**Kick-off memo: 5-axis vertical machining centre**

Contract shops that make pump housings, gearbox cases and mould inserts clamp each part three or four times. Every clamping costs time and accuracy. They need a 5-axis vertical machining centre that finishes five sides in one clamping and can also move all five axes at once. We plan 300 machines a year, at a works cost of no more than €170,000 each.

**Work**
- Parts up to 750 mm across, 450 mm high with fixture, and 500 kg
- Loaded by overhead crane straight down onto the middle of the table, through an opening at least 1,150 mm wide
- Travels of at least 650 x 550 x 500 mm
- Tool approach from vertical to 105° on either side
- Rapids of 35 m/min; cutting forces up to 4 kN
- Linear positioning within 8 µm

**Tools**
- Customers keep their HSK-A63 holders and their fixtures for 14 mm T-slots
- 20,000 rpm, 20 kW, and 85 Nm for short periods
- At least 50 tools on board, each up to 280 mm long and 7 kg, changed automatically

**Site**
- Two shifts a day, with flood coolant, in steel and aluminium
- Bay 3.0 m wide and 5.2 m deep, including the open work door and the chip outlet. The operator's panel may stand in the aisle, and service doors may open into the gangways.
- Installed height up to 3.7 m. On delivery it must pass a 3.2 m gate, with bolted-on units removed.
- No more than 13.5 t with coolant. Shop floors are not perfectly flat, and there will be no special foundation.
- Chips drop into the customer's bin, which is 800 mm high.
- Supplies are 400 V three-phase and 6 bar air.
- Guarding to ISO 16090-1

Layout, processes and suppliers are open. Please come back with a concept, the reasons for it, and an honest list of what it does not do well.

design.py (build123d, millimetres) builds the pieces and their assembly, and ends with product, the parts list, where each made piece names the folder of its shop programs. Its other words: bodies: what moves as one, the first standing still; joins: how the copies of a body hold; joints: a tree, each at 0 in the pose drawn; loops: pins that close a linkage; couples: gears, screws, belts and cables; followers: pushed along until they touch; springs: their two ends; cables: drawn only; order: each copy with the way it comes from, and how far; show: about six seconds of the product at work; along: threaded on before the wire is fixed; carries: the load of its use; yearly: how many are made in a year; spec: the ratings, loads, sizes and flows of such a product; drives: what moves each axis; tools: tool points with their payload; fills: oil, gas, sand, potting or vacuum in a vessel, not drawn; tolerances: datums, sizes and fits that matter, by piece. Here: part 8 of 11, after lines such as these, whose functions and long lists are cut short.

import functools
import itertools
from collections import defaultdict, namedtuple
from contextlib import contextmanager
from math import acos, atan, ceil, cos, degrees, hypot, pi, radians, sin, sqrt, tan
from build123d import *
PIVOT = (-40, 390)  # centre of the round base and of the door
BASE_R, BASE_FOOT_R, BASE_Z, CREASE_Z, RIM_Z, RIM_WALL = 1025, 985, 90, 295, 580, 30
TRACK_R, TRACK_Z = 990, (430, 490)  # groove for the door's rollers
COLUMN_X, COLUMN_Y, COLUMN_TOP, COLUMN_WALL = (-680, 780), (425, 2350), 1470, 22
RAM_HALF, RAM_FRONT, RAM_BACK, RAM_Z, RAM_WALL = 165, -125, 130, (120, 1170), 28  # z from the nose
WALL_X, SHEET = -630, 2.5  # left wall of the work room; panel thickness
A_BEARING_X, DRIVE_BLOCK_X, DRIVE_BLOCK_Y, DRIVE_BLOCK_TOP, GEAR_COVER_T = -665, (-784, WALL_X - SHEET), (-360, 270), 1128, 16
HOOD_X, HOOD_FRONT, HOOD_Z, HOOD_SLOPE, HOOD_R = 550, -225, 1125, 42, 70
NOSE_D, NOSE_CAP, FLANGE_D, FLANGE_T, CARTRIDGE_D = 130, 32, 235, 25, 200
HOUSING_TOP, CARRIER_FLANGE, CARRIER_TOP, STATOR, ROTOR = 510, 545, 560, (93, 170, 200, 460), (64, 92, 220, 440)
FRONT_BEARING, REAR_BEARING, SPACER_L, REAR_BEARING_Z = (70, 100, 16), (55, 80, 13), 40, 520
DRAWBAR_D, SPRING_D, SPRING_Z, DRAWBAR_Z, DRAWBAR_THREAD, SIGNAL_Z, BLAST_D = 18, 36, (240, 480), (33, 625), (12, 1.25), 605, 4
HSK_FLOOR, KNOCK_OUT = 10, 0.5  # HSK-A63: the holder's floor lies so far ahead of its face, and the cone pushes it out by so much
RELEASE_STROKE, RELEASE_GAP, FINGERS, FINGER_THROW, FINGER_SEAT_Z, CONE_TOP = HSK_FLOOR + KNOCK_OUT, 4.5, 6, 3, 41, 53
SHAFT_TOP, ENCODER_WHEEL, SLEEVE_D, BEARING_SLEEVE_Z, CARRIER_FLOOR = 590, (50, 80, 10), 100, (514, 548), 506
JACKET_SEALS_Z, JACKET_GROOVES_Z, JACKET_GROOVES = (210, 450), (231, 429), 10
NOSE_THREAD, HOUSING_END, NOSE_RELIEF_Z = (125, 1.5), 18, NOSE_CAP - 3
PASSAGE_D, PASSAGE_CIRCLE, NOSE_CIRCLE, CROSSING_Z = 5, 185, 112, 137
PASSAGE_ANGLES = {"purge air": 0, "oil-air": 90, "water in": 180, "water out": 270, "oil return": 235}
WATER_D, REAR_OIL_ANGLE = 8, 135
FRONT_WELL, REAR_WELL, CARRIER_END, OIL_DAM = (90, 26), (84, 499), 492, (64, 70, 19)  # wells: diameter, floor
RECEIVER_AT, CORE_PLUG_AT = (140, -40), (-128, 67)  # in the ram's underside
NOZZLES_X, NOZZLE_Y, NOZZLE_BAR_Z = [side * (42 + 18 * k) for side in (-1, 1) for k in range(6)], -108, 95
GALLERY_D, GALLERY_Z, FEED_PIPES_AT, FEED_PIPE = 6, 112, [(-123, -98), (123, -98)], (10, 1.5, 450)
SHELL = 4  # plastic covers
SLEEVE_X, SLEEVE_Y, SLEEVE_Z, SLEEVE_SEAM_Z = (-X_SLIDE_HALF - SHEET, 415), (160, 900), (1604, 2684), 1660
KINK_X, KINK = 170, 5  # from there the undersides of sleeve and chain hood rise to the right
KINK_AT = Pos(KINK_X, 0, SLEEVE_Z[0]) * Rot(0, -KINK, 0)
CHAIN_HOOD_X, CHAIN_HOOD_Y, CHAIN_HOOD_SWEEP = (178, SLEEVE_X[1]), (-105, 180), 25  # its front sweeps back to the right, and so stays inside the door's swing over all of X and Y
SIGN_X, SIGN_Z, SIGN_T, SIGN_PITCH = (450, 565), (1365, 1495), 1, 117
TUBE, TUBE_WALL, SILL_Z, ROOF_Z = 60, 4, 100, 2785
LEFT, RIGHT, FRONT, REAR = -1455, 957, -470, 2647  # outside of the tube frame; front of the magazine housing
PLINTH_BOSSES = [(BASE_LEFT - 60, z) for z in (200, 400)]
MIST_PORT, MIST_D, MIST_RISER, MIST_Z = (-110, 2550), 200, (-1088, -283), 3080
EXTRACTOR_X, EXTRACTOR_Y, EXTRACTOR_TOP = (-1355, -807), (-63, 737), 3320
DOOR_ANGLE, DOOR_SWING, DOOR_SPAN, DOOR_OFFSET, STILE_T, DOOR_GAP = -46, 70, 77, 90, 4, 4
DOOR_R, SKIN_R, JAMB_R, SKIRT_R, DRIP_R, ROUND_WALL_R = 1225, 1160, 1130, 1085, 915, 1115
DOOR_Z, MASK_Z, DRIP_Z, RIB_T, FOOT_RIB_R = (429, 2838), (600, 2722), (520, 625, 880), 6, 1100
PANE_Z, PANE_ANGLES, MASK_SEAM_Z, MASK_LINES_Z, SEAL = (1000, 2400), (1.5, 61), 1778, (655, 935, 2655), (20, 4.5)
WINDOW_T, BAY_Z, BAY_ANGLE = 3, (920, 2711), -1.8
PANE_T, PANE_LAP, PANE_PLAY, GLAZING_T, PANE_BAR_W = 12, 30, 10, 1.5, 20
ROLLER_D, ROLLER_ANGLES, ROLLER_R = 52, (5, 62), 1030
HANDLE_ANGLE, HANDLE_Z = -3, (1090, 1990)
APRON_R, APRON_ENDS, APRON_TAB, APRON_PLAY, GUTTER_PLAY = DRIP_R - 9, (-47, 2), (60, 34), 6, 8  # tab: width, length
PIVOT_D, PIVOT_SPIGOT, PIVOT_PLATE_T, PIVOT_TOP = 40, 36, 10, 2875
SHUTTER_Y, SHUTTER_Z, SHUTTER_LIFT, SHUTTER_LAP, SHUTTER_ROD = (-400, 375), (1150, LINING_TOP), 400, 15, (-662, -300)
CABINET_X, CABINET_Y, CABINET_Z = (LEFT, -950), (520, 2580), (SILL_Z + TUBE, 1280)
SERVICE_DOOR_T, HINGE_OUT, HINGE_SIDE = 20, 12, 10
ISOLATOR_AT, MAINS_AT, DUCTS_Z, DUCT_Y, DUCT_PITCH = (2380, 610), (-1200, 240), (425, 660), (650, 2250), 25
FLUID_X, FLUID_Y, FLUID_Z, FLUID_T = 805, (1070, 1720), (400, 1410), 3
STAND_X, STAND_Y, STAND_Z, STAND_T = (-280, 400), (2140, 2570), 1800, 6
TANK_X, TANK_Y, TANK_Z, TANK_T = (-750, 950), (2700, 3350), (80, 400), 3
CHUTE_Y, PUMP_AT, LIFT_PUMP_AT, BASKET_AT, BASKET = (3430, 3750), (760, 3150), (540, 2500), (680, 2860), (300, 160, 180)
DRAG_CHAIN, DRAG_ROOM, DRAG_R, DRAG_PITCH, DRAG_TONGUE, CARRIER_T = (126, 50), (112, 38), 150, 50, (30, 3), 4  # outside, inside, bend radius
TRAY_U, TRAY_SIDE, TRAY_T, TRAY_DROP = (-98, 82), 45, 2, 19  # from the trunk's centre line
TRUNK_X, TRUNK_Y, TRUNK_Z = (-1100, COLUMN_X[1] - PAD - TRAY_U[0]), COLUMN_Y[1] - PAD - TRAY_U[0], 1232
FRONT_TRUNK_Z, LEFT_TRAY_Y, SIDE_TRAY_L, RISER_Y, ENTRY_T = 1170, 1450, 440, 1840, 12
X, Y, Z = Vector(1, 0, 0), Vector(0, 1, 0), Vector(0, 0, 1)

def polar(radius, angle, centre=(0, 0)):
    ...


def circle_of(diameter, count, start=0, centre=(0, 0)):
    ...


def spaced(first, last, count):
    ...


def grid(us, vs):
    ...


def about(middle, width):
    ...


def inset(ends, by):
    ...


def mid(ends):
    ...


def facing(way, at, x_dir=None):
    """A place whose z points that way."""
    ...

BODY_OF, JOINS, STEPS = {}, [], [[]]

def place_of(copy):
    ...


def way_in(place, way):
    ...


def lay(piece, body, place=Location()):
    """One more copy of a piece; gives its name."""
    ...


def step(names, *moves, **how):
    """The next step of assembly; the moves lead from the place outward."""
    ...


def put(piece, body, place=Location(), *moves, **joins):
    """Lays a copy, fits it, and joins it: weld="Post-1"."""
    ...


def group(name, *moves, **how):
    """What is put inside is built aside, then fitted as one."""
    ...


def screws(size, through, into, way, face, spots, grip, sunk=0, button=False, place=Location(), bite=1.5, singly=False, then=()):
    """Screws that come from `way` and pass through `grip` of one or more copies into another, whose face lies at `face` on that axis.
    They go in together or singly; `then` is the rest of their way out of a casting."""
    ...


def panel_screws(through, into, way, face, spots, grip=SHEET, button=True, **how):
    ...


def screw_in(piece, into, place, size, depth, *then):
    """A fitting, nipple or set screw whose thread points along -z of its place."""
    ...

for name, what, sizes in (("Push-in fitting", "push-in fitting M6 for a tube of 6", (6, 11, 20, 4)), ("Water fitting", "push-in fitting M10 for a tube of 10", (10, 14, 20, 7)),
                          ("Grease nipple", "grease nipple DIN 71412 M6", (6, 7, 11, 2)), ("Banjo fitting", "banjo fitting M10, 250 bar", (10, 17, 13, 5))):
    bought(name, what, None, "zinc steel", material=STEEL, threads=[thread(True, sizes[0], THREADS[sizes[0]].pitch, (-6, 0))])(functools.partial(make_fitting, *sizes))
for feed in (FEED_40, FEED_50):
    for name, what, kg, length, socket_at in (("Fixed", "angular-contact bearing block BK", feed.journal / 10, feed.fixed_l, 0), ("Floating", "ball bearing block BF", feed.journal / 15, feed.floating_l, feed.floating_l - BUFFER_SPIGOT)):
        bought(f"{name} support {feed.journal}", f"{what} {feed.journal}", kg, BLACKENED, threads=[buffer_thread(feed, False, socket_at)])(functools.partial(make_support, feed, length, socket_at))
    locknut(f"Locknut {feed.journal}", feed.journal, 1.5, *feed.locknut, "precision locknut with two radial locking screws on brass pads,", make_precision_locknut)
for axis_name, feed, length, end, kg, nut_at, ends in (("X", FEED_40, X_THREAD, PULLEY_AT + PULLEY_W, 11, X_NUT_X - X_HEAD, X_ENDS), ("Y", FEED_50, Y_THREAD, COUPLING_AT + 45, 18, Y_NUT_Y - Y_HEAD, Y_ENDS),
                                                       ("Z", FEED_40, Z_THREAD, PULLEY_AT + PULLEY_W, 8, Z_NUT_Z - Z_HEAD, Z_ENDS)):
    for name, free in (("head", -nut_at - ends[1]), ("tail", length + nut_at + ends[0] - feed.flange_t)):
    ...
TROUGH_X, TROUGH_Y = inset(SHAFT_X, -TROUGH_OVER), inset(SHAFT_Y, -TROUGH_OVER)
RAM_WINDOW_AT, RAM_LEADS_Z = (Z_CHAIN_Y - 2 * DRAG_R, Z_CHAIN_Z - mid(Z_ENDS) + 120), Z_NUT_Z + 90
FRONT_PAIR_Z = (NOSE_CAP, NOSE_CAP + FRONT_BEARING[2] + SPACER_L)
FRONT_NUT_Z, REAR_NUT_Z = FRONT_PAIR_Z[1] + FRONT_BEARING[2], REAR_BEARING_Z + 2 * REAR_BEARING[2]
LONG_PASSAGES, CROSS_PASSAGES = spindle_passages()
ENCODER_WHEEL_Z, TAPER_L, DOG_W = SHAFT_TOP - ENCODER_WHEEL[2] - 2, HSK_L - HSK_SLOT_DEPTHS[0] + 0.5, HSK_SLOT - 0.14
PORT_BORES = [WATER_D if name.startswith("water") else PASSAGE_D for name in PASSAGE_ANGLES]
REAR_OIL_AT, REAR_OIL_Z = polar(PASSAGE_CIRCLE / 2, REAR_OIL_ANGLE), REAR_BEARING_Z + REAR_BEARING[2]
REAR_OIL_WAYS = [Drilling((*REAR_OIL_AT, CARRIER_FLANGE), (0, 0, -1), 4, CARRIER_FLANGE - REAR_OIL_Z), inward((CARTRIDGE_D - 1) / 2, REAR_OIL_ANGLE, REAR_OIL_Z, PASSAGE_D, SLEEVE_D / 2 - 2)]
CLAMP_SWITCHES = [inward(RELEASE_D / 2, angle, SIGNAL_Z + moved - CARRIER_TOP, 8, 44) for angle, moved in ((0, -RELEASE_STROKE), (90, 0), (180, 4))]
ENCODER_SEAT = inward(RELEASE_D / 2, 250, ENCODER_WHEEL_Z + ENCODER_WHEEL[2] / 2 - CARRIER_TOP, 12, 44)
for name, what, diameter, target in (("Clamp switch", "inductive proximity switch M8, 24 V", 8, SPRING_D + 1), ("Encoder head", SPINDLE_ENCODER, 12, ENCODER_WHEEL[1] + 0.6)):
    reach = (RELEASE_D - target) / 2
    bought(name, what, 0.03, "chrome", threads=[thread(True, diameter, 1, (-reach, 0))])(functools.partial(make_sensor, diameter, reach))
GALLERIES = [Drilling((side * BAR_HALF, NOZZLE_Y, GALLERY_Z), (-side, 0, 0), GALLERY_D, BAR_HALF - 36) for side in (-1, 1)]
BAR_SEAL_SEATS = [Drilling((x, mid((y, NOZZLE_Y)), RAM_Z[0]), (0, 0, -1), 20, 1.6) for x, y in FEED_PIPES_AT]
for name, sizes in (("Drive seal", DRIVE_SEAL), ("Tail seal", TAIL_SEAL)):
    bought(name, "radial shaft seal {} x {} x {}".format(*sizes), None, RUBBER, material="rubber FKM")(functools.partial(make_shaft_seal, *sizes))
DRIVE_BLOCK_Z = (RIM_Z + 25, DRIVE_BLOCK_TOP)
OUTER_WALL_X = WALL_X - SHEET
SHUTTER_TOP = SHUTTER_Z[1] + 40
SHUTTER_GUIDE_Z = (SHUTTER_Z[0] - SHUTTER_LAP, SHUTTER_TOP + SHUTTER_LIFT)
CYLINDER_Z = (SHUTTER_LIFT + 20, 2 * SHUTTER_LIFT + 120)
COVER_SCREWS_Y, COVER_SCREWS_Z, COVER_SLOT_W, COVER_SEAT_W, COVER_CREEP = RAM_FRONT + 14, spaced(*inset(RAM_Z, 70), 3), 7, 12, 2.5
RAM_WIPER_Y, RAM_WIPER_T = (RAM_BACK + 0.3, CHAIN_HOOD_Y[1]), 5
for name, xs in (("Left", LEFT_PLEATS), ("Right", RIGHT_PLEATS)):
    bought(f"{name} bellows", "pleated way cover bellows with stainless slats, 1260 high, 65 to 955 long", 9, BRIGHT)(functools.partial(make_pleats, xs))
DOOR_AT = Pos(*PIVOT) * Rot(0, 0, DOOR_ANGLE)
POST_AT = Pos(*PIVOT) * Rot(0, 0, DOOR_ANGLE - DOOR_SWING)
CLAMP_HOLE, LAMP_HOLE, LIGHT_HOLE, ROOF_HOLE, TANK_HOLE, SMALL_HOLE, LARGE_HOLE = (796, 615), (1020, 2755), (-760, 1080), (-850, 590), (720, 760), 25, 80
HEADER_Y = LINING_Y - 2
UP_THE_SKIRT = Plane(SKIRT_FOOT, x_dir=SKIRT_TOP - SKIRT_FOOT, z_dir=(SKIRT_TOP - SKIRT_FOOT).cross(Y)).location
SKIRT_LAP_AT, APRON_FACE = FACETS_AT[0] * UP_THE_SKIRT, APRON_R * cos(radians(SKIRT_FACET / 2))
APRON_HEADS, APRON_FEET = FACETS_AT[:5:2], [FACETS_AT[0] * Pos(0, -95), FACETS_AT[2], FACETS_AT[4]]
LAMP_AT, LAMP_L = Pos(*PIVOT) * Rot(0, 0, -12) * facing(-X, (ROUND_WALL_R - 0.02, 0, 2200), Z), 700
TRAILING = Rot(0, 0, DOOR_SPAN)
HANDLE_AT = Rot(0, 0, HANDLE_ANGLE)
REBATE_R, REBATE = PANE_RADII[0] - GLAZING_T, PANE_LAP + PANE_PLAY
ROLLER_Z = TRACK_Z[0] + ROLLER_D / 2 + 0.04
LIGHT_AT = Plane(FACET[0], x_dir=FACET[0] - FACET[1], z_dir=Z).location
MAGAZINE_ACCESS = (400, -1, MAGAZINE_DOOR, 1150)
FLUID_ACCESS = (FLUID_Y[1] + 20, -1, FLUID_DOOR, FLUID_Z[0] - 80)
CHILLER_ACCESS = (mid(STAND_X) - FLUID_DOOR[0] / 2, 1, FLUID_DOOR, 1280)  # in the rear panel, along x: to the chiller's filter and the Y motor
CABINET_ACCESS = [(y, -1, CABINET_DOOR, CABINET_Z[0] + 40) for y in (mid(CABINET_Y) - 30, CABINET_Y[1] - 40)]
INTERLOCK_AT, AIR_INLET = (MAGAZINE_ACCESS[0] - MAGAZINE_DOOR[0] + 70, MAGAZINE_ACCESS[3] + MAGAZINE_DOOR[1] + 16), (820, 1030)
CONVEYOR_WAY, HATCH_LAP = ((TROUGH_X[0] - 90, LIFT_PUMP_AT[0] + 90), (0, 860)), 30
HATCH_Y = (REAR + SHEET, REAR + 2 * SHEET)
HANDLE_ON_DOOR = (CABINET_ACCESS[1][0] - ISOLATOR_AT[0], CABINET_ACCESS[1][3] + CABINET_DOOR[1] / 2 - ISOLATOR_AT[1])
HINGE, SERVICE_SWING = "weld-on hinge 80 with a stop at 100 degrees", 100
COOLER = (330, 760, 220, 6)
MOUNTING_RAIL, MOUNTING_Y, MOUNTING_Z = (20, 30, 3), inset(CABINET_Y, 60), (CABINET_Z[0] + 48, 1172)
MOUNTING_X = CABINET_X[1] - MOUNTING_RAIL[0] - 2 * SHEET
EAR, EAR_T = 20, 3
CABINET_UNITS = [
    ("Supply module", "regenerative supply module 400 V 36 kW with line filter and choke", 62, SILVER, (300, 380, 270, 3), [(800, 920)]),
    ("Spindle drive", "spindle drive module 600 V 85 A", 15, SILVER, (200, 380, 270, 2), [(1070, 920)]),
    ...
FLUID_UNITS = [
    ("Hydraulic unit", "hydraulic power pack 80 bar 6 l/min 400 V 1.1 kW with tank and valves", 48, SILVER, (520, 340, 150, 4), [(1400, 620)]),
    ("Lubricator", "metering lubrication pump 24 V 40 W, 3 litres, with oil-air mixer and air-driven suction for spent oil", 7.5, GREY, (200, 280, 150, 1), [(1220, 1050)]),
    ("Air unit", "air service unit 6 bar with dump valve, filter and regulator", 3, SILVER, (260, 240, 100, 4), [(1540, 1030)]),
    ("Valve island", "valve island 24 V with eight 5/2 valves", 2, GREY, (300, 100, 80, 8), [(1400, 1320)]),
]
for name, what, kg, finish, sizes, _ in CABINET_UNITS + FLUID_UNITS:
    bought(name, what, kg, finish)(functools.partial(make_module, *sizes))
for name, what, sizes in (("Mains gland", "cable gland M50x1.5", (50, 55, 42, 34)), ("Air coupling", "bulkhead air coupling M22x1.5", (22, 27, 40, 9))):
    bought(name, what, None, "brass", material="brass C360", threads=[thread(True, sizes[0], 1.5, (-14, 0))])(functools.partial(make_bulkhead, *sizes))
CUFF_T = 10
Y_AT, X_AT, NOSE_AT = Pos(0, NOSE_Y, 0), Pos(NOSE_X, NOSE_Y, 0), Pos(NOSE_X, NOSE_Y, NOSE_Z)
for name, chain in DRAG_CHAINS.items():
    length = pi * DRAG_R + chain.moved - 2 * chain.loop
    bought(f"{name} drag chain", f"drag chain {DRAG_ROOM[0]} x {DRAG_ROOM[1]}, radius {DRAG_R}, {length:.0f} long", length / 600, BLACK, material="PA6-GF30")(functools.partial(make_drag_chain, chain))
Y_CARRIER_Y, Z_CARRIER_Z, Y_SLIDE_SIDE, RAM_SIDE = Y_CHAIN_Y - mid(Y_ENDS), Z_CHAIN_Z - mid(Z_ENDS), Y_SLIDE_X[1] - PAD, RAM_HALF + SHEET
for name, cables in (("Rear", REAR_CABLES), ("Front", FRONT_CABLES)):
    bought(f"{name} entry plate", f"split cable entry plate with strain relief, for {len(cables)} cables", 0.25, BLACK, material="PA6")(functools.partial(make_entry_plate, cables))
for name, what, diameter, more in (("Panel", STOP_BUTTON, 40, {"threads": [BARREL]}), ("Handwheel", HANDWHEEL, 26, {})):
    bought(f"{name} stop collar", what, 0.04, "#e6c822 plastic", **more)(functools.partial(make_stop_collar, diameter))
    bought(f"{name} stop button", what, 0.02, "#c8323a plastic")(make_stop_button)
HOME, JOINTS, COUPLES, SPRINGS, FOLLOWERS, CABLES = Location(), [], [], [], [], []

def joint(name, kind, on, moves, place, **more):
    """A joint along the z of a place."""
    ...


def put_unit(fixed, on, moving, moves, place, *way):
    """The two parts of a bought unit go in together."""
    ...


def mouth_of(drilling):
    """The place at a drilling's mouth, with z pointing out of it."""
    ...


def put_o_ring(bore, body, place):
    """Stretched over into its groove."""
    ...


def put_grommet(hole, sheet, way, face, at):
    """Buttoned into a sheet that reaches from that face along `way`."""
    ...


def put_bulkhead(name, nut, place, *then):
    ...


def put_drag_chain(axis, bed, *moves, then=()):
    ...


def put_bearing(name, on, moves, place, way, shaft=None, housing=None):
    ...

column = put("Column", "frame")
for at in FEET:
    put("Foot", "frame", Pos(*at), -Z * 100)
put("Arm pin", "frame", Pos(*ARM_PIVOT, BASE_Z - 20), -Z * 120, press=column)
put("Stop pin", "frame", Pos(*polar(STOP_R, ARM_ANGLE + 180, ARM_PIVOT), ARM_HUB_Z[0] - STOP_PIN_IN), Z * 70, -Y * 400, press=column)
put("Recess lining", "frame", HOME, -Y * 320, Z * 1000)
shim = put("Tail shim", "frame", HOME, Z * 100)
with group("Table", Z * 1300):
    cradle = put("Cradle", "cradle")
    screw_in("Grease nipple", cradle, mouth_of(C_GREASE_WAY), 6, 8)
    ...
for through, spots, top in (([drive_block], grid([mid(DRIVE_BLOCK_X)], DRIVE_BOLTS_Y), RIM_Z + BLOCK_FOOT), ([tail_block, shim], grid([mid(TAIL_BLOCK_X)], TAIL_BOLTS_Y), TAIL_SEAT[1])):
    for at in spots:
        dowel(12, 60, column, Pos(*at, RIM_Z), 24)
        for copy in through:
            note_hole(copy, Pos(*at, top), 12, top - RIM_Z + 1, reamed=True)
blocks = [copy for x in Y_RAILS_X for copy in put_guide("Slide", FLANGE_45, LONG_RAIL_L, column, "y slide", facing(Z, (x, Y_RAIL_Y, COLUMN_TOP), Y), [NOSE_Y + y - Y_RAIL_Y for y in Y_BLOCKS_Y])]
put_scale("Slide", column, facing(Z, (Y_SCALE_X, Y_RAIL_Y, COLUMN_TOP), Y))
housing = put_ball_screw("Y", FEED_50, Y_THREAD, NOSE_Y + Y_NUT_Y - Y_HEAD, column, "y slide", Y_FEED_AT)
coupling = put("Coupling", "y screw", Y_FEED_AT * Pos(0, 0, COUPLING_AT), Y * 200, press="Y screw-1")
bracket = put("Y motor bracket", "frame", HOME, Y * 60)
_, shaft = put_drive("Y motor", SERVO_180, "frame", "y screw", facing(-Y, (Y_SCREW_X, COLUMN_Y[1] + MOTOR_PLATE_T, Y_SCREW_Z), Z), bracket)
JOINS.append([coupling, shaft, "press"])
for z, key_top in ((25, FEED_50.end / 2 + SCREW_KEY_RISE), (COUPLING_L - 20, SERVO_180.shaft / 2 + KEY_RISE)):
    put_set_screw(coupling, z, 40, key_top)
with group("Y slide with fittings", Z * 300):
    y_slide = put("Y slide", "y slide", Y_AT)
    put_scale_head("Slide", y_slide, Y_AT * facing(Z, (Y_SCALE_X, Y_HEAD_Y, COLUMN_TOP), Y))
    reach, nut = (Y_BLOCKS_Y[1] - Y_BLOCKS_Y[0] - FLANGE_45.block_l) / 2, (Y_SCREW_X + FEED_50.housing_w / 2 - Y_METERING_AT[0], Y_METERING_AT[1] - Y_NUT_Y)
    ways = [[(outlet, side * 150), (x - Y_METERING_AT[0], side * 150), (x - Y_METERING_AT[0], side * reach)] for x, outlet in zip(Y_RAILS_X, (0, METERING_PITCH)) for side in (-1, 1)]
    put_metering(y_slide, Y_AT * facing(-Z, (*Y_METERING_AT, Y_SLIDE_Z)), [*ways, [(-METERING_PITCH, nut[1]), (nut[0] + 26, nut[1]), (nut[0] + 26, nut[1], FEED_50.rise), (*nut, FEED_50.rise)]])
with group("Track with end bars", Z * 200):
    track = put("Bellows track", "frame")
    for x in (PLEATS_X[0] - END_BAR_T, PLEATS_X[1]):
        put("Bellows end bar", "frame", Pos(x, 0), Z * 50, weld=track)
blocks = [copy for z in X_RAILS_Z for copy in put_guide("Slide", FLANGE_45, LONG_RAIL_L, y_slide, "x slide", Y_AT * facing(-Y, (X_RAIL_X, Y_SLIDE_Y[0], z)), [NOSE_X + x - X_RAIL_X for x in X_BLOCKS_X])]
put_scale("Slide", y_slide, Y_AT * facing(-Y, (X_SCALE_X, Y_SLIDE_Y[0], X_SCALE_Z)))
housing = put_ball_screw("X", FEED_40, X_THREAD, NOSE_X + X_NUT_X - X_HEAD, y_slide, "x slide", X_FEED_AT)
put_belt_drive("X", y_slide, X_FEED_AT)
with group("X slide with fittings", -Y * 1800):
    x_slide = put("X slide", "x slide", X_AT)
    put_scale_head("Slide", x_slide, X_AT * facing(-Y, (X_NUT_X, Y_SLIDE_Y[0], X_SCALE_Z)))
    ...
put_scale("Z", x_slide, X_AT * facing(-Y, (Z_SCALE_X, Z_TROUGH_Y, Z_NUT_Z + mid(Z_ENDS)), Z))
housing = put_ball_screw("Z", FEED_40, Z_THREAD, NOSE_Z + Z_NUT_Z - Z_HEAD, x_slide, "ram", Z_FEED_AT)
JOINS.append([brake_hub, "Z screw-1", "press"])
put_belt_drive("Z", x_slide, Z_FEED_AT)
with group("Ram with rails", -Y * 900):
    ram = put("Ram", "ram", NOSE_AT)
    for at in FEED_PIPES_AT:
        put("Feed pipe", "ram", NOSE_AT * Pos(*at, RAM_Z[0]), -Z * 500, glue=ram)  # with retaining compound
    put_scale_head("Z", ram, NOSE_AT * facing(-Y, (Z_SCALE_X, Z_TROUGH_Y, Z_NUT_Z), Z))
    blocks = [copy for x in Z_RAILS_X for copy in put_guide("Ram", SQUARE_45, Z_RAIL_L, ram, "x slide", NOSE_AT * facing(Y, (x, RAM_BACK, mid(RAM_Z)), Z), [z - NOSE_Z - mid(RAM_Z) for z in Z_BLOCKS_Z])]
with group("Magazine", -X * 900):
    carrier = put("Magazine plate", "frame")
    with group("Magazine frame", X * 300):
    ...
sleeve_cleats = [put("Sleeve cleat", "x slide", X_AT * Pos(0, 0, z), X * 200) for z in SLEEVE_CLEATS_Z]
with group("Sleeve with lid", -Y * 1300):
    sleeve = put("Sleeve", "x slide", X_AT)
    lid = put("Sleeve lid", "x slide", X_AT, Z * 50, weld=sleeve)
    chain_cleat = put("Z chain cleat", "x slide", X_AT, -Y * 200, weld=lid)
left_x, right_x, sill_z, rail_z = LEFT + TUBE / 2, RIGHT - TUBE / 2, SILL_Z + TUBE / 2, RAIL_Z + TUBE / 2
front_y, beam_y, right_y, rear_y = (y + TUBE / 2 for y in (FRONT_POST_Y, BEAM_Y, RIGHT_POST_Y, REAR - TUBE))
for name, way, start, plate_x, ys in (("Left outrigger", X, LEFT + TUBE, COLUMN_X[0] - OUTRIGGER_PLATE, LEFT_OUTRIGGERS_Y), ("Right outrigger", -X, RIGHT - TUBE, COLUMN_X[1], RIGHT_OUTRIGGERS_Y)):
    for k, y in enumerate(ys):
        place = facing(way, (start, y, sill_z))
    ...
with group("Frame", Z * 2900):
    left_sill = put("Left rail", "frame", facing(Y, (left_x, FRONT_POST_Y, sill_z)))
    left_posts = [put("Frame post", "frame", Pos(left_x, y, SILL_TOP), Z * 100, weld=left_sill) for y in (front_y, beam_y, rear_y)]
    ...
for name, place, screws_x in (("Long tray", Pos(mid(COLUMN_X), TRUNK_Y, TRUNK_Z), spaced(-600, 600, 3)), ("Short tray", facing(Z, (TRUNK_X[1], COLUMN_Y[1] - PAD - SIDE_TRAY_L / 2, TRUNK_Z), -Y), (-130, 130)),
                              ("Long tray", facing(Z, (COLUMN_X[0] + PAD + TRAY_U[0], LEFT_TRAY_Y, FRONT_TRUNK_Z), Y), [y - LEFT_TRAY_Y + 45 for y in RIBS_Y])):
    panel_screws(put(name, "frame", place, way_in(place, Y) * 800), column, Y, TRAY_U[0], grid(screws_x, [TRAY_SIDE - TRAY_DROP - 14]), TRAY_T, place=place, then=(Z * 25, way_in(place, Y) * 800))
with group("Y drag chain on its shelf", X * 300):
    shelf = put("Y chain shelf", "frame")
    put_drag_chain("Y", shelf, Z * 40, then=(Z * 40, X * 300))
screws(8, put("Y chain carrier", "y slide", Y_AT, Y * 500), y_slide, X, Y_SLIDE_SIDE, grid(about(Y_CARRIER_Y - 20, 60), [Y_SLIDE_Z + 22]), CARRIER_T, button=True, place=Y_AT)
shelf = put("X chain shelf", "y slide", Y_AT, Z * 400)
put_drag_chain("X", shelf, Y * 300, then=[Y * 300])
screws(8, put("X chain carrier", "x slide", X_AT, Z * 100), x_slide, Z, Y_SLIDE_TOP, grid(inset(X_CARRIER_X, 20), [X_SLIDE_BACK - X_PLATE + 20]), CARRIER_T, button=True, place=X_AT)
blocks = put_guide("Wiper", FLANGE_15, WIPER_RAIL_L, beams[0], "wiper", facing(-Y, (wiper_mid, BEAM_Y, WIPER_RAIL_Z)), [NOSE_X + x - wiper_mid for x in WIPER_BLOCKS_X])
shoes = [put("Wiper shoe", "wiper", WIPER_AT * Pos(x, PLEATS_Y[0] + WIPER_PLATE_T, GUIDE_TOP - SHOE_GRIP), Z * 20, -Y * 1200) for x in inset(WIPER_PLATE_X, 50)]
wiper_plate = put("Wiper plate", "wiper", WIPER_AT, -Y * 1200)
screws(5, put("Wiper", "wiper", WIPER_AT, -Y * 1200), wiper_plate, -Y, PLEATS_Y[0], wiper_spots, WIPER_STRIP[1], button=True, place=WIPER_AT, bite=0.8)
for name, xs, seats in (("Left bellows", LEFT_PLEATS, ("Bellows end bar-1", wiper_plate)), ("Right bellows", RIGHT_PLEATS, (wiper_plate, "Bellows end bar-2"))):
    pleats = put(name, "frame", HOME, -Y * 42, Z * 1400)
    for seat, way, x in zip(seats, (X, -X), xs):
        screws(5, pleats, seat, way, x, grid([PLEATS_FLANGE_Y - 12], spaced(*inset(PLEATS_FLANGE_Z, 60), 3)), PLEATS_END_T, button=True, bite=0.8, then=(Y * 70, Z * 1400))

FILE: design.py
# ---- Spindle cartridge
with group("Spindle", -Z * 600, -Y * 900):
    housing = put("Spindle housing", "ram", NOSE_AT)
    for passage in CROSS_PASSAGES:
        put(f"Plug {passage.d}", "ram", NOSE_AT * mouth_of(passage) * Pos(0, 0, -4.7), Vector(passage.along) * -10, press=housing)
    for name in ("oil-air", "oil return"):
        put(f"Plug {PASSAGE_D + 1}", "ram", NOSE_AT * Pos(*polar(NOSE_CIRCLE / 2, PASSAGE_ANGLES[name]), HOUSING_END + 0.5), -Z * 10, press=housing)
    with group("Stator with seals", Z * 350):
        put("Stator", "ram", NOSE_AT, press=housing)
        for z in JACKET_SEALS_Z:
            put_o_ring(165, "ram", NOSE_AT * Pos(0, 0, z))
    with group("Spindle rotor", -Z * 600):
        shaft = put("Spindle shaft", "spindle", NOSE_AT)
        put("Labyrinth ring", "ram", NOSE_AT, Z * 600)
        put_bearing("Front bearing", "ram", "spindle", NOSE_AT * Pos(0, 0, FRONT_PAIR_Z[0]), Z * 600, shaft)
        put("Inner spacer", "spindle", NOSE_AT * Pos(0, 0, FRONT_PAIR_Z[1] - SPACER_L), Z * 600)
        put("Outer spacer", "ram", NOSE_AT * Pos(0, 0, FRONT_PAIR_Z[1] - SPACER_L), Z * 600)
        put_bearing("Front bearing", "ram", "spindle", NOSE_AT * Pos(0, 0, FRONT_PAIR_Z[1]), Z * 600, shaft)
        put("Front locknut", "spindle", NOSE_AT * Pos(0, 0, FRONT_NUT_Z), Z * 500)
        put("Rotor", "spindle", NOSE_AT * Pos(0, 0, ROTOR[2]), Z * 400, press=shaft)
    put("Nose cap", "ram", NOSE_AT, -Z * 50)
    with group("Bearing carrier with seals", Z * 100):
        carrier = put("Bearing carrier", "ram", NOSE_AT)
        put("Oil dam", "ram", NOSE_AT * Pos(0, 0, CARRIER_END), Z * 80, press=carrier)
        for angle, bore in zip(PASSAGE_ANGLES.values(), PORT_BORES):
            place, (fitting, size) = NOSE_AT * Rot(0, 0, angle - 90) * Pos(0, PASSAGE_CIRCLE / 2), ("Water fitting", 10) if bore == WATER_D else ("Push-in fitting", 6)
            put("O-ring 9", "ram", place * Pos(0, 0, HOUSING_TOP + 0.6), -Z * 20)
            screw_in(fitting, carrier, place * Pos(0, 0, CARRIER_FLANGE), size, 8)
        screw_in("Push-in fitting", carrier, NOSE_AT * Pos(*REAR_OIL_AT, CARRIER_FLANGE), 6, 8)
        put(f"Plug {PASSAGE_D}", "ram", NOSE_AT * mouth_of(REAR_OIL_WAYS[1]) * Pos(0, 0, -4.7), Vector(REAR_OIL_WAYS[1].along) * -10, press=carrier)
    screws(6, carrier, housing, Z, HOUSING_TOP, circle_of(PASSAGE_CIRCLE, 8, 22.5), CARRIER_FLANGE - HOUSING_TOP, 20, place=NOSE_AT)
    put("Preload spring", "ram", NOSE_AT * Pos(0, 0, CARRIER_FLOOR), Z * 100)
    floating = put("Bearing sleeve", "ram", NOSE_AT, Z * 100)
    for z in (REAR_BEARING_Z, REAR_BEARING_Z + REAR_BEARING[2]):
        put_bearing("Rear bearing", "ram", "spindle", NOSE_AT * Pos(0, 0, z), Z * 80, shaft, floating)
    put("Rear locknut", "spindle", NOSE_AT * Pos(0, 0, REAR_NUT_Z), Z * 50)
    put("Encoder wheel", "spindle", NOSE_AT * Pos(0, 0, ENCODER_WHEEL_Z), Z * 30, press=shaft)
    put("Disc spring stack", "spindle", NOSE_AT * Pos(0, 0, SPRING_Z[0]), Z * 360)
    drawbar = put("Drawbar", "drawbar", NOSE_AT, Z * 570)
    fingers = [put("Clamp finger", "spindle", place, way_in(place, -X) * FINGER_THROW, -Z * 60) for place in (NOSE_AT * Rot(0, 0, 360 * k / FINGERS) for k in range(FINGERS))]
    cone = put("Clamping set", "drawbar", NOSE_AT, -Z * 60)
    RELEASE_AT = NOSE_AT * Pos(0, 0, CARRIER_TOP)
    release, _ = put_unit("Release cylinder", "ram", "Release piston", "release piston", RELEASE_AT, Z * 80)
    screws(8, release, carrier, Z, 0, circle_of(130, 4, 45), 12, place=RELEASE_AT)
    for name, seat in (*(("Clamp switch", seat) for seat in CLAMP_SWITCHES), ("Encoder head", ENCODER_SEAT)):
        put(name, "ram", RELEASE_AT * mouth_of(seat), Vector(seat.along) * -40)
screws(8, housing, ram, -Z, RAM_Z[0] + FLANGE_T, circle_of(217, 12, 15), FLANGE_T, 9, place=NOSE_AT, then=[-Z * 200])
for name, at in (("Probe receiver", RECEIVER_AT), ("Core plug", CORE_PLUG_AT)):
    put(name, "ram", NOSE_AT * Pos(*at, RAM_Z[0]), -Z * 200, press=ram)
with group("Nozzles", -Z * 150):
    bar = put("Nozzle bar", "ram", NOSE_AT)
    for x in NOZZLES_X:
        put("Nozzle", "ram", NOSE_AT * Pos(x, NOZZLE_Y, NOZZLE_BAR_Z), -Z * 30, press=bar)
    for gallery, seat in zip(GALLERIES, BAR_SEAL_SEATS):
        put(f"Plug {GALLERY_D}", "ram", NOSE_AT * mouth_of(gallery) * Pos(0, 0, -4.7), Vector(gallery.along) * -10, press=bar)
        put("O-ring 16", "ram", NOSE_AT * mouth_of(seat) * Pos(0, 0, -seat.depth / 2), Z * 10)
screws(6, bar, ram, -Z, RAM_Z[0], grid(about(0, 2 * RAM_HALF - 28), [NOZZLE_Y + 9]), RAM_Z[0] - NOZZLE_BAR_Z, 10, place=NOSE_AT)
# The holder goes in while the drawbar is pushed down and the fingers have fallen in; its hollow taper is drawn in with oversize
tool = lay("Tool", "spindle", NOSE_AT)
step([tool], -Z * 60, aside={drawbar: [0, 0, -HSK_FLOOR], cone: [0, 0, -HSK_FLOOR], **{copy: list(way_in(place_of(copy), -X) * FINGER_THROW) for copy in fingers}})
JOINS.append([tool, shaft, "press"])
joint("spindle", "hinge", "ram", "spindle", NOSE_AT)
joint("drawbar", "slide", "spindle", "drawbar", NOSE_AT * Pos(0, 0, SPRING_Z[0]), range=[-RELEASE_STROKE, 0])
joint("tool release", "slide", "ram", "release piston", RELEASE_AT, range=[-RELEASE_STROKE - RELEASE_GAP, 0])

# ---- Ram covers
screws(5, put("Ram wiper", "x slide", X_AT, -Z * 60), sleeve, -Z, SLEEVE_Z[0], grid(spaced(-156, 156, 3), [RAM_WIPER_Y[1] - 10]), RAM_WIPER_T, button=True, place=X_AT, bite=0.6)
sheets = [(put(name, "ram", NOSE_AT * Pos(x, 0), -Y * 400), way) for name, x, way in (("Ram entry sheet", RAM_HALF, X), ("Ram side sheet", -RAM_HALF - SHEET, -X))]
with group("Ram cover with inlay", -Y * 200):
    cover = put("Ram cover", "ram", NOSE_AT)
    put("Ram inlay", "ram", NOSE_AT, -Y * 40, glue=cover)
for copy, way in sheets:
    panel_screws(copy, ram, way, way.X * RAM_HALF, grid([RAM_BACK - 50], COVER_SCREWS_Z), place=NOSE_AT)
    panel_screws([cover, copy], ram, way, way.X * RAM_HALF, grid([COVER_SCREWS_Y], COVER_SCREWS_Z), SHEET + SHELL + 0.5, sunk=0.5, place=NOSE_AT)
put_drag_chain("Z", chain_cleat, -Y * 650, then=(-Y * 220, X * 300))
panel_screws([put("Z chain carrier", "ram", NOSE_AT, X * 5, -Y * 300), sheets[0][0]], ram, X, RAM_HALF, grid([RAM_WINDOW_AT[0] + 25], about(Z_CARRIER_Z - 15, 60)), SHEET + CARRIER_T, place=NOSE_AT, then=(Y * 60, X * 400))
with group("Chain hood with cheek", -Y * 500):
    hood = put("Chain hood", "x slide", X_AT)
    put("Chain hood cheek", "x slide", X_AT, X * 30, weld=hood)
for copy, way, place in ((sleeve, -Z, KINK_AT), (lid, Z, Pos(KINK_X, 0, SLEEVE_Z[1]))):
    panel_screws(hood, copy, way, 0, [(x - KINK_X, CHAIN_HOOD_Y[1] - 10) for x in inset(CHAIN_HOOD_X, 40)], place=X_AT * place)

# ---- Lining of the work room
# The rear linings' screws lie behind the left wall and under the hood; the ledge is spot-welded over their seam
rear_linings = [put(f"{side} rear lining", "frame", HOME, -Y * 15, Z * 10, X * 1900) for side in ("Left", "Right")]
for copy, x, heights in zip(rear_linings, (COLUMN_X[0] + 25, COLUMN_X[1] - 60), ((RIM_Z + 60, 1200), (700, 1050))):
    panel_screws(copy, column, -Y, COLUMN_Y[0], grid([x], heights), then=(-Y * 20, X * 3 * x))
put_grommet(SMALL_HOLE, rear_linings[1], -Y, COLUMN_Y[0], CLAMP_HOLE)
apron = put("Round apron", "frame", HOME, X * 30, Z * 100, X * 700)
for place in APRON_FEET:
    panel_screws(apron, column, Z, TRACK_Z[1], grid([APRON_FACE - APRON_TAB[1] + 11], about(0, APRON_TAB[0] - 22)), place=place, then=(Z * 170, X * 700))
with group("Hood with cheek", Z * 380, -Y * 20, Z * 140, X * 700):
    cheek = put("Hood cheek", "frame")
    put("Hood", "frame", HOME, X * 50, weld=cheek)
panel_screws([cheek, rear_linings[1]], column, -Y, COLUMN_Y[0], grid([HOOD_X - 24], spaced(RIM_Z + 60, HOOD_Z - 40, 3)), 2 * SHEET, then=(-Y * 20, Z * 480, -Y * 1400))
put("Ledge", "frame", HOME, -Y * 15, -X * 150, -Z * 100, -X * 2400, weld=rear_linings)
for shift in (0, SIGN_PITCH):
    put("Sign plate", "frame", Pos(shift, 0), -Y * 1200, glue=rear_linings[1])
with group("Left wall with post", Z * 2500):
    wall = put("Left wall", "frame")
    stile = put("Post stile", "frame", POST_AT, way_in(POST_AT, Y) * 100, weld=wall)
    lining = put("Left lining", "frame", HOME, -X * 100)
    shutter = put("Shutter", "shutter", HOME, -X * 100)
    for y, turn in zip(inset(SHUTTER_Y, -SHUTTER_LAP), (180, 0)):
        guide = put("Shutter guide", "frame", Pos(OUTER_WALL_X, y, mid(SHUTTER_GUIDE_Z)) * Rot(turn, 0, 0), -X * 100)
        for copy, heights in ((lining, (-380, -100)), (wall, (100, 380))):
            panel_screws(copy, guide, X, OUTER_WALL_X, [(y + 10 * cos(radians(turn)), mid(SHUTTER_GUIDE_Z) + z) for z in heights])
    CYLINDER_AT = Pos(*SHUTTER_ROD, SHUTTER_TOP)
    case, piston = put_unit("Shutter cylinder", "frame", "Shutter rod", "shutter", CYLINDER_AT, -X * 100)
    panel_screws(wall, case, X, OUTER_WALL_X - SHUTTER_ROD[0], grid((-34, 34), inset(CYLINDER_Z, 15)), place=CYLINDER_AT)
    panel_screws(shutter, piston, -Z, 0, [(0, 0)], place=CYLINDER_AT)
panel_screws(lining, drive_block, X, OUTER_WALL_X, [(y, z) for y, count in zip(inset(DRIVE_BLOCK_Y, 40), (5, 3)) for z in spaced(*inset(DRIVE_BLOCK_Z, 50), count)], then=(Z * 480, X * 280, -Y * 1500))
joint("shutter", "slide", "frame", "shutter", CYLINDER_AT, range=[0, SHUTTER_LIFT])
header = put("Header", "frame", HOME, Z * 150)
panel_screws(header, beams[0], Z, ROOF_Z, grid((-560, -260), [beam_y]))
put_grommet(SMALL_HOLE, header, -Y, HEADER_Y, LAMP_HOLE)
with group("Round wall with roof", X * 700):
    round_wall = put("Round wall", "frame")
    round_roof = put("Round roof", "frame", HOME, Z * 50, weld=round_wall)
    skirt = put("Round skirt", "frame", HOME, -Z * 50, weld=round_wall)
    screws(5, put("Work lamp", "frame", LAMP_AT, -X * 1200), round_wall, Z, 0, grid(about(0, LAMP_L + 36), [0]), 9, 2, button=True, place=LAMP_AT, bite=0.6)
POST_HOLES_Z, PANEL_HOLES_Z, POST_HOLE = spaced(260, 2620, 6), spaced(260, 2620, 4), 13
panel_screws(round_wall, right_posts[0], X, RIGHT, grid([right_y - POST_HOLE], POST_HOLES_Z[2:]))
panel_screws([round_roof, header], beams[0], Z, ROOF_Z, grid(spaced(260, 800, 4), [beam_y]), 2 * SHEET)
for place in APRON_HEADS:
    panel_screws(skirt, apron, -Z, 0, [(APRON_TAB[1] - 14, 0)], place=place * UP_THE_SKIRT, then=[way_in(place, X) * 400])


# ---- Cabinet and services
def put_modules(units, plate, way, face):
    for name, _, _, _, (width, height, depth, *_), spots in units:
        for y, z in spots:
            place = facing(way, (face, y, z), Z.cross(way))
            ears = grid(about(0, width - 40) if width > 250 else [0], about(0, height + EAR))
            panel_screws(put(name, "frame", place, way * (depth + 300)), plate, Z, 0, ears if height > 250 else [ears[0], ears[-1]], EAR_T, place=place)


fluid_plate = put("Fluid plate", "frame", HOME, X * 300)
screws(8, fluid_plate, column, X, COLUMN_X[1], grid(inset(FLUID_Y, 20), inset(FLUID_Z, -24)), FLUID_T, button=True)
put_modules(FLUID_UNITS, fluid_plate, X, FLUID_X)
with group("Cabinet", -X * 700):
    shell = put("Cabinet shell", "frame")
    ends = [put(name, "frame", Pos(0, y), way * 50, weld=shell) for name, y, way in (("Cabinet end", CABINET_Y[0], -Y), ("Cooler wall", CABINET_Y[1] - SHEET, Y))]
    earth_studs = [put("Earth stud", "frame", Pos(TRUNK_X[0], mid(CABINET_Y), CABINET_Z[0] + SHEET), -X * 500, weld=shell)]
    rails = [put("Mounting rail", "frame", Pos(MOUNTING_X + SHEET + MOUNTING_RAIL[0] / 2, 0, z), -X * 600, weld=shell) for z in MOUNTING_Z]
    mounting_plate = put("Mounting plate", "frame", HOME, -X * 600)
    for copy, z in zip(rails, MOUNTING_Z):
        panel_screws(mounting_plate, copy, -X, MOUNTING_X + SHEET, grid(spaced(*inset(MOUNTING_Y, 60), 3), [z]))
    put_modules(CABINET_UNITS, mounting_plate, -X, MOUNTING_X)
    for place in (facing(-X, (MOUNTING_X, mid(DUCT_Y), z)) for z in DUCTS_Z):
        panel_screws(put("Wiring duct", "frame", place, -X * 600), mounting_plate, Z, 0, grid(about(0, 1000), [0]), 2, place=place)
    cabinet_front = put("Cabinet front", "frame", HOME, -X * 50, weld=shell)
panel_screws(cabinet_front, left_posts[1], -X, LEFT, grid([beam_y + POST_HOLE], POST_HOLES_Z[:3]))
panel_screws(cabinet_front, left_posts[2], -X, LEFT, grid([rear_y - POST_HOLE], POST_HOLES_Z[:3]))
put_bulkhead("Mains gland", "Gland nut", facing(Y, (MAINS_AT[0], CABINET_Y[1], MAINS_AT[1])), -Y * 300, Z * 100, -X * 500)
for name, sheet, way, place in (("Rear", shell, Z, facing(X, (CABINET_X[1], TRUNK_Y, TRUNK_Z))), ("Front", ends[0], -Z, facing(Y, (TRUNK_X[0], CABINET_Y[0] - ENTRY_T, FRONT_TRUNK_Z), -X))):
    panel_screws(put(f"{name} entry plate", "frame", place, way_in(place, way) * 100), sheet, way, ENTRY_T * (way.Z < 0), grid(inset(TRAY_U, -10), [0]), ENTRY_T, button=False, place=place, then=[way_in(place, way) * 80])
stand = put("Chiller stand", "frame", HOME, Y * 700)
screws(10, stand, column, Z, COLUMN_TOP, grid(inset(STAND_X, -45), (STAND_Y[0] + 30, COLUMN_Y[1] - 30)), STAND_T)
screws(8, put("Chiller", "frame", HOME, Y * 700), stand, Z, STAND_Z, grid(inset(STAND_X, 45), inset(STAND_Y, 40)), 5, button=True, bite=0.8)
conveyor = put("Chip conveyor", "frame", HOME, Y * 3000)
screws(10, conveyor, column, Y, COLUMN_Y[1], grid(inset(TROUGH_X, -45), (175, 235)), 8)
with group("Tank with pump", Y * 900):
    tank = put("Tank", "frame")
    for x, way in ((TANK_X[0], -X), (TANK_X[1] - TANK_T, X)):
        put("Tank end", "frame", Pos(x, 0), way * 50, weld=tank)
    for at in grid(inset(TANK_X, 100), inset(TANK_Y, 80)):
        put("Tank foot", "frame", Pos(*at), -Z * 50, weld=tank)
    tank_lid = put("Tank lid", "frame", HOME, Z * 50)
    panel_screws(tank_lid, tank, Z, TANK_Z[1], grid(inset(TANK_X, 60) + inset(TANK_X, 450), inset(TANK_Y, 20)), TANK_T)
    panel_screws(put("Coolant pump", "frame", Pos(*PUMP_AT, TANK_Z[1] + TANK_T), Z * 350), tank_lid, Z, TANK_Z[1] + TANK_T, circle_of(170, 4, 45, PUMP_AT), 12, button=False)
put("Screen basket", "frame", Pos(*BASKET_AT, TANK_Z[1] + TANK_T), Z * 250, rests=tank_lid)

# ---- Panels
RAIL_HOLES_Y, BEAM_HOLES_X = (50, 1150, 1650, 1930, 2400), (-1200, -700, -560, -260, 260, 800)
plinth = put("Plinth", "frame", HOME, -X * 1000)
panel_screws(plinth, left_posts[0], -X, LEFT, grid([front_y - POST_HOLE], POST_HOLES_Z[:1]))
panel_screws(plinth, column, -Y, FRONT + SHEET, PLINTH_BOSSES)
cuff = functools.partial(circle_of, MIST_D + 44, 4)
hose = put("Inner mist hose", "frame", HOME, -X * 60, Z * 500)
panel_screws(hose, wall, -X, OUTER_WALL_X, cuff(45, MIST_PORT)[:2], CUFF_T, then=[Z * 600])
panel_screws(hose, wall, -X, OUTER_WALL_X, cuff(45, MIST_PORT)[2:], CUFF_T, then=(-Z * 40, -X * 1000))
magazine_front = put("Magazine front", "frame", HOME, -Y * 22, -X * 1000)
panel_screws(magazine_front, left_posts[0], -X, LEFT, grid([front_y - POST_HOLE], POST_HOLES_Z[1:]))
for copy, heights in ((lining, POST_HOLES_Z[1:3]), (wall, POST_HOLES_Z[3:])):
    panel_screws(copy, magazine_front, X, OUTER_WALL_X, grid([FRONT + 22], heights))
put("Magazine pane", "frame", HOME, -Y * 100, glue=magazine_front)
put("Corner cap", "frame", HOME, Z * 100, glue=magazine_front)
magazine_roof = put("Magazine roof", "frame", HOME, Z * 200)
panel_screws(magazine_roof, left_rail, Z, ROOF_Z, grid([left_x], RAIL_HOLES_Y))
for copy, y in zip(beams, (beam_y, rear_y)):
    panel_screws(magazine_roof, copy, Z, ROOF_Z, grid(BEAM_HOLES_X[:2], [y]))
put_grommet(SMALL_HOLE, magazine_roof, Z, ROOF_Z, ROOF_HOLE)
screws(6, put("Mist extractor", "frame", HOME, Z * 100), magazine_roof, Z, ROOF_Z + SHEET, grid(inset(EXTRACTOR_X, -22), inset(EXTRACTOR_Y, 100)), 5, button=True, bite=0.8)
panel_screws([put("Mist hose", "frame", HOME, -Y * 100), magazine_roof], hose, Z, ROOF_Z, cuff(45, MIST_RISER), CUFF_T + SHEET, button=False, singly=True)
panel_screws("Mist hose-1", "Mist extractor-1", -Y, EXTRACTOR_Y[0], cuff(45, (MIST_RISER[0], MIST_Z)), CUFF_T, singly=True)

left_front = put("Left front panel", "frame", HOME, -X * 100)
left_rear = put("Left rear panel", "frame", HOME, -X * 100)
right_front = put("Right front panel", "frame", HOME, X * 200)
right_rear = put("Right rear panel", "frame", HOME, X * 200)
for copy, post, way, y, heights in ((left_front, left_posts[0], -X, front_y + POST_HOLE, PANEL_HOLES_Z), (left_front, left_posts[1], -X, beam_y - POST_HOLE, PANEL_HOLES_Z),
                                    (left_rear, left_posts[1], -X, beam_y + POST_HOLE, POST_HOLES_Z[3:]), (left_rear, left_posts[2], -X, rear_y - POST_HOLE, POST_HOLES_Z[3:]),
                                    (right_front, right_posts[0], X, right_y + POST_HOLE, PANEL_HOLES_Z), (right_rear, right_posts[1], X, rear_y - POST_HOLE, PANEL_HOLES_Z)):
    panel_screws(copy, post, way, (LEFT, RIGHT)[way.X > 0], grid([y], heights))
panel_screws(left_rear, left_rail, -X, LEFT, grid(RAIL_HOLES_Y[1:], [rail_z]))
for copy, ys in ((right_front, RAIL_HOLES_Y[1:3]), (right_rear, RAIL_HOLES_Y[3:])):
    for tube, z in ((right_sill, sill_z), (right_rail, rail_z)):
        panel_screws(copy, tube, X, RIGHT, grid(ys, [z]))
screws(5, put("Door switch", "frame", facing(-X, (LEFT - SHEET, *INTERLOCK_AT)), -X * 100), left_front, -X, LEFT - SHEET, grid(about(INTERLOCK_AT[0], 70), [INTERLOCK_AT[1]]), 18)
rear_panel = put("Rear panel", "frame", HOME, Z * 2900)
put_grommet(LARGE_HOLE, rear_panel, Y, REAR, TANK_HOLE)
put_bulkhead("Air coupling", "Latch nut", facing(Y, (AIR_INLET[0], REAR + SHEET, AIR_INLET[1])))
for post, x in ((left_posts[2], left_x), (right_posts[1], right_x)):
    panel_screws(rear_panel, post, Y, REAR, grid([x], PANEL_HOLES_Z))
panel_screws(put("Conveyor cover", "frame", HOME, Z * 900, Y * 300), rear_panel, Y, HATCH_Y[0], grid(inset(CONVEYOR_WAY[0], -HATCH_LAP / 2), (TANK_Z[1] + 50, CONVEYOR_WAY[1][1] + HATCH_LAP)))
cooler = put("Cabinet cooler", "frame", facing(Y, (mid(CABINET_X), CABINET_Y[1], mid(CABINET_Z)), -X), Y * 300)
panel_screws(cooler, ends[1], Z, 0, grid(about(0, COOLER[0] - 40), about(0, COOLER[1] + EAR)), EAR_T, place=place_of(cooler), then=[Y * 300])
rear_roof = put("Rear roof", "frame", HOME, Z * 100)
panel_screws(rear_roof, right_rail, Z, ROOF_Z, grid([right_x], RAIL_HOLES_Y[1:]))
panel_screws(rear_roof, beams[1], Z, ROOF_Z, grid(BEAM_HOLES_X[2:], [rear_y]))

def put_service_door(name, body, panel, out, access):
    hinge, way, (width, height), low = access
    face, along = (REAR if out.Y else RIGHT if out.X > 0 else -LEFT) + SHEET + HINGE_OUT, (X if out.Y else Y) * way
    place = facing(along.cross(out), out * face + along * way * hinge + Z * (low + height / 2), along)
    latch_at, latch = place * facing(Y, (width - 55, SERVICE_DOOR_T - HINGE_OUT, 0)), f"{body} latch"
    inside, switched = SERVICE_DOOR_T - HINGE_OUT - SHEET, name == "Isolator door"
    with group(body, *[along * -16] * (not switched), out * 100):
        door = put(name, body, place)
        for z in about(0, height - 300):
            foot, leaf = put_unit("Hinge foot", "frame", "Hinge leaf", body, place * Pos(0, 0, z), along * -50)
            JOINS.extend([[leaf, door, "weld"], [foot, panel, "weld"]])
        if name == "Magazine door":
            put("Magazine door pane", body, place, -out * 50, glue=door)
            put("Door tag", body, facing(X, (LEFT - SERVICE_DOOR_T, INTERLOCK_AT[0], low + height - 16)), -out * 50, glue=door)
        if access in CABINET_ACCESS:
            earth_studs.append(put("Earth stud", body, place * facing(-Y, (80, inside, height / 2 - 80)), -out * 50, weld=door))
            put("Door gasket", body, place, -out * 50, glue=door)
        if switched:
            handle_at = place * facing(Y, (HANDLE_ON_DOOR[0], inside + SHEET, HANDLE_ON_DOOR[1]))
            pair = put_unit("Handle plate", body, "Isolator handle", "main switch", handle_at, out * 50)
            screws(5, door, pair[0], -Z, 0, [(-27, -27), (27, 27)], SHEET, button=True, place=handle_at, bite=1)
        housing, insert = put_unit("Latch housing", body, "Latch insert", latch, latch_at, out * 50)
        put("Latch nut", body, latch_at * Pos(0, 0, -SHEET - 5), -out * 30)
        if not switched:
            put("Latch cam", latch, latch_at, -out * 30)
    joint(body, "hinge", "frame", body, place, range=[0, SERVICE_SWING], after={latch: 90})
    joint(latch, "hinge", body, latch, latch_at, range=[0, 90], holds_by=[housing, insert])
    if switched:
        put("Latch cam", latch, latch_at, -out * 30, along * 500, out * 200)  # through the other door's opening
        joint("main switch", "hinge", body, "main switch", handle_at, range=[0, 90], holds_by=list(pair))


put_service_door("Magazine door", "magazine door", left_front, -X, MAGAZINE_ACCESS)
put_service_door("Fluid door", "fluid door", right_front, X, FLUID_ACCESS)
put_service_door("Fluid door", "chiller door", rear_panel, Y, CHILLER_ACCESS)
for name, side, access in zip(("Isolator door", "Cabinet door"), ("rear", "front"), CABINET_ACCESS[::-1]):
    put_service_door(name, f"{side} cabinet door", cabinet_front, -X, access)

# ---- Post and round door
outward = way_in(POST_AT, X)
with group("Post shell with light", outward * 400):
    post_shell = put("Post shell", "frame", POST_AT)
    for name in ("Light housing", "Light bar"):
        put(name, "frame", POST_AT * LIGHT_AT, way_in(POST_AT * LIGHT_AT, -Y) * 50, glue=post_shell)
JOINS.append([post_shell, stile, "glue"])
pivot_plate = put("Pivot plate", "frame", Pos(*PIVOT), Z * 100)
screws(8, [pivot_plate, header], beams[0], Z, ROOF_Z, grid(spaced(*about(PIVOT[0], 90), 3), [beam_y]), PIVOT_PLATE_T + SHEET, bite=0.9)
outward = way_in(DOOR_AT * Rot(0, 0, DOOR_SPAN / 2), X)
with group("Door", Z * 2600, turn={"at": [*PIVOT, 0], "axis": [0, 0, 1], "angle": -DOOR_SWING}):
    skin = put("Door skin", "door", DOOR_AT)
    ribs = [put(name, "door", DOOR_AT * Pos(0, 0, z - DOOR_Z[0]), way_in(DOOR_AT * Rot(0, 0, BAY_ANGLE), -X) * 400, weld=skin)
            for name, z in (("Door foot rib", DOOR_Z[0]), ("Door rib", BAY_Z[0] - RIB_T), ("Door rib", BAY_Z[1]))]
    put("Rim cover", "door", DOOR_AT, -outward * 400, weld=skin)
    drip = put("Drip skirt", "door", DOOR_AT, -outward * 100)
    stiles = [put(name, "door", DOOR_AT * turn, way_in(DOOR_AT * turn, way) * 50, weld=[skin, drip]) for name, turn, way in (("Leading stile", HOME, -Y), ("Trailing stile", TRAILING, Y))]
    bay_post = put("Bay post", "door", DOOR_AT * Rot(0, 0, BAY_ANGLE), way_in(DOOR_AT, -Y) * 100, weld=skin)
    bars_angle, rails_z = inset(PANE_ANGLES, -degrees((REBATE + PANE_BAR_W / 2) / REBATE_R)), inset(PANE_Z, -REBATE - PANE_BAR_W / 2)
    with group("Window plate with rebate", outward * 200):
        window = put("Window plate", "door", DOOR_AT, weld=[bay_post, *ribs[1:], stiles[1]])
        pane_rails = [put("Pane rail", "door", DOOR_AT * Pos(0, 0, z), -outward * 100, weld=window) for z in rails_z]
        pane_bars = [put("Pane bar", "door", DOOR_AT * Rot(0, 0, angle), -outward * 100, weld=window) for angle in bars_angle]
    door_roof = put("Door roof", "door", DOOR_AT, Z * 50, weld=[skin, *stiles])
    hub = put("Door hub", "door", DOOR_AT, -Z * 100, weld=door_roof)
    put("Door bush", "door", DOOR_AT * Pos(0, 0, ROOF_Z + SHEET + PIVOT_PLATE_T), -Z * 100, press=hub)
    for name in ("Door crown", "Door sill"):
        put(name, "door", DOOR_AT, outward * 200, glue=skin)
    from_bay = (way_in(DOOR_AT, -X) * 120, -outward * 400)
    put("Door pane", "door", DOOR_AT, way_in(DOOR_AT * Rot(0, 0, mid(PANE_ANGLES)), -X) * 22, *from_bay)
    step([lay("Pane seal", "door", DOOR_AT)], in_place="opened")
    window_middle = Rot(0, 0, mid(PANE_ANGLES)) * Pos(0, 0, mid(PANE_Z))
    for turn, pane_bar, bar_angle, pane_rail, z in zip((0, 180), pane_bars, bars_angle, pane_rails, rails_z):
        place = DOOR_AT * window_middle * Rot(turn, 0, 0) * window_middle.inverse()
        for name, seat, angles, heights in (("Pane clamp", pane_rail, spaced(*PANE_ANGLES, 6)[1:-1], [z]), ("Pane side clamp", pane_bar, [bar_angle], spaced(*PANE_Z, 6))):
            copy = put(name, "door", place, *from_bay)
            for angle in angles:
                panel_screws(copy, seat, -X, REBATE_R - 0.02, grid([0], heights), place=DOOR_AT * Rot(0, 0, angle))
    for name in ("Lower door mask", "Upper door mask"):
        put(name, "door", DOOR_AT, way_in(DOOR_AT, X) * 400, glue=[window, skin])
    handle = put("Door handle", "door", DOOR_AT * HANDLE_AT, way_in(DOOR_AT * HANDLE_AT, X) * 120)
    screws(8, skin, handle, -X, SKIN_R + SHEET, grid([0], HANDLE_Z), SHEET + 0.02, button=True, place=place_of(handle))
for k, angle in enumerate(ROLLER_ANGLES):
    place = DOOR_AT * Rot(0, 0, angle)
    with group(f"Door roller {k + 1} with block", way_in(place, X) * 23, -Z * 70, way_in(place, X) * 300):
        holder = put("Roller block", "door", place)
        put("Door roller", "door", place * facing(X, (ROLLER_R, 0, ROLLER_Z)), way_in(place, -X) * 60)
    screws(8, holder, ribs[0], -Z, DOOR_Z[0], grid((FOOT_RIB_R + 15, SKIN_R - 16), [0]), 18, place=place, bite=0.8)
to_pivot, doorway = way_in(DOOR_AT, -X), way_in(DOOR_AT, -Y)
with group("Wall lap strip with lip", to_pivot * 60 + doorway * 70, -Z * 35, doorway * 500, -Y * 1000):
    lap = put("Wall lap strip", "frame", DOOR_AT)
    put("Skirt lap strip", "frame", SKIRT_LAP_AT, -Z * 50, weld=lap)
    put("Wall lip", "frame", DOOR_AT, -to_pivot * 20, glue=lap)
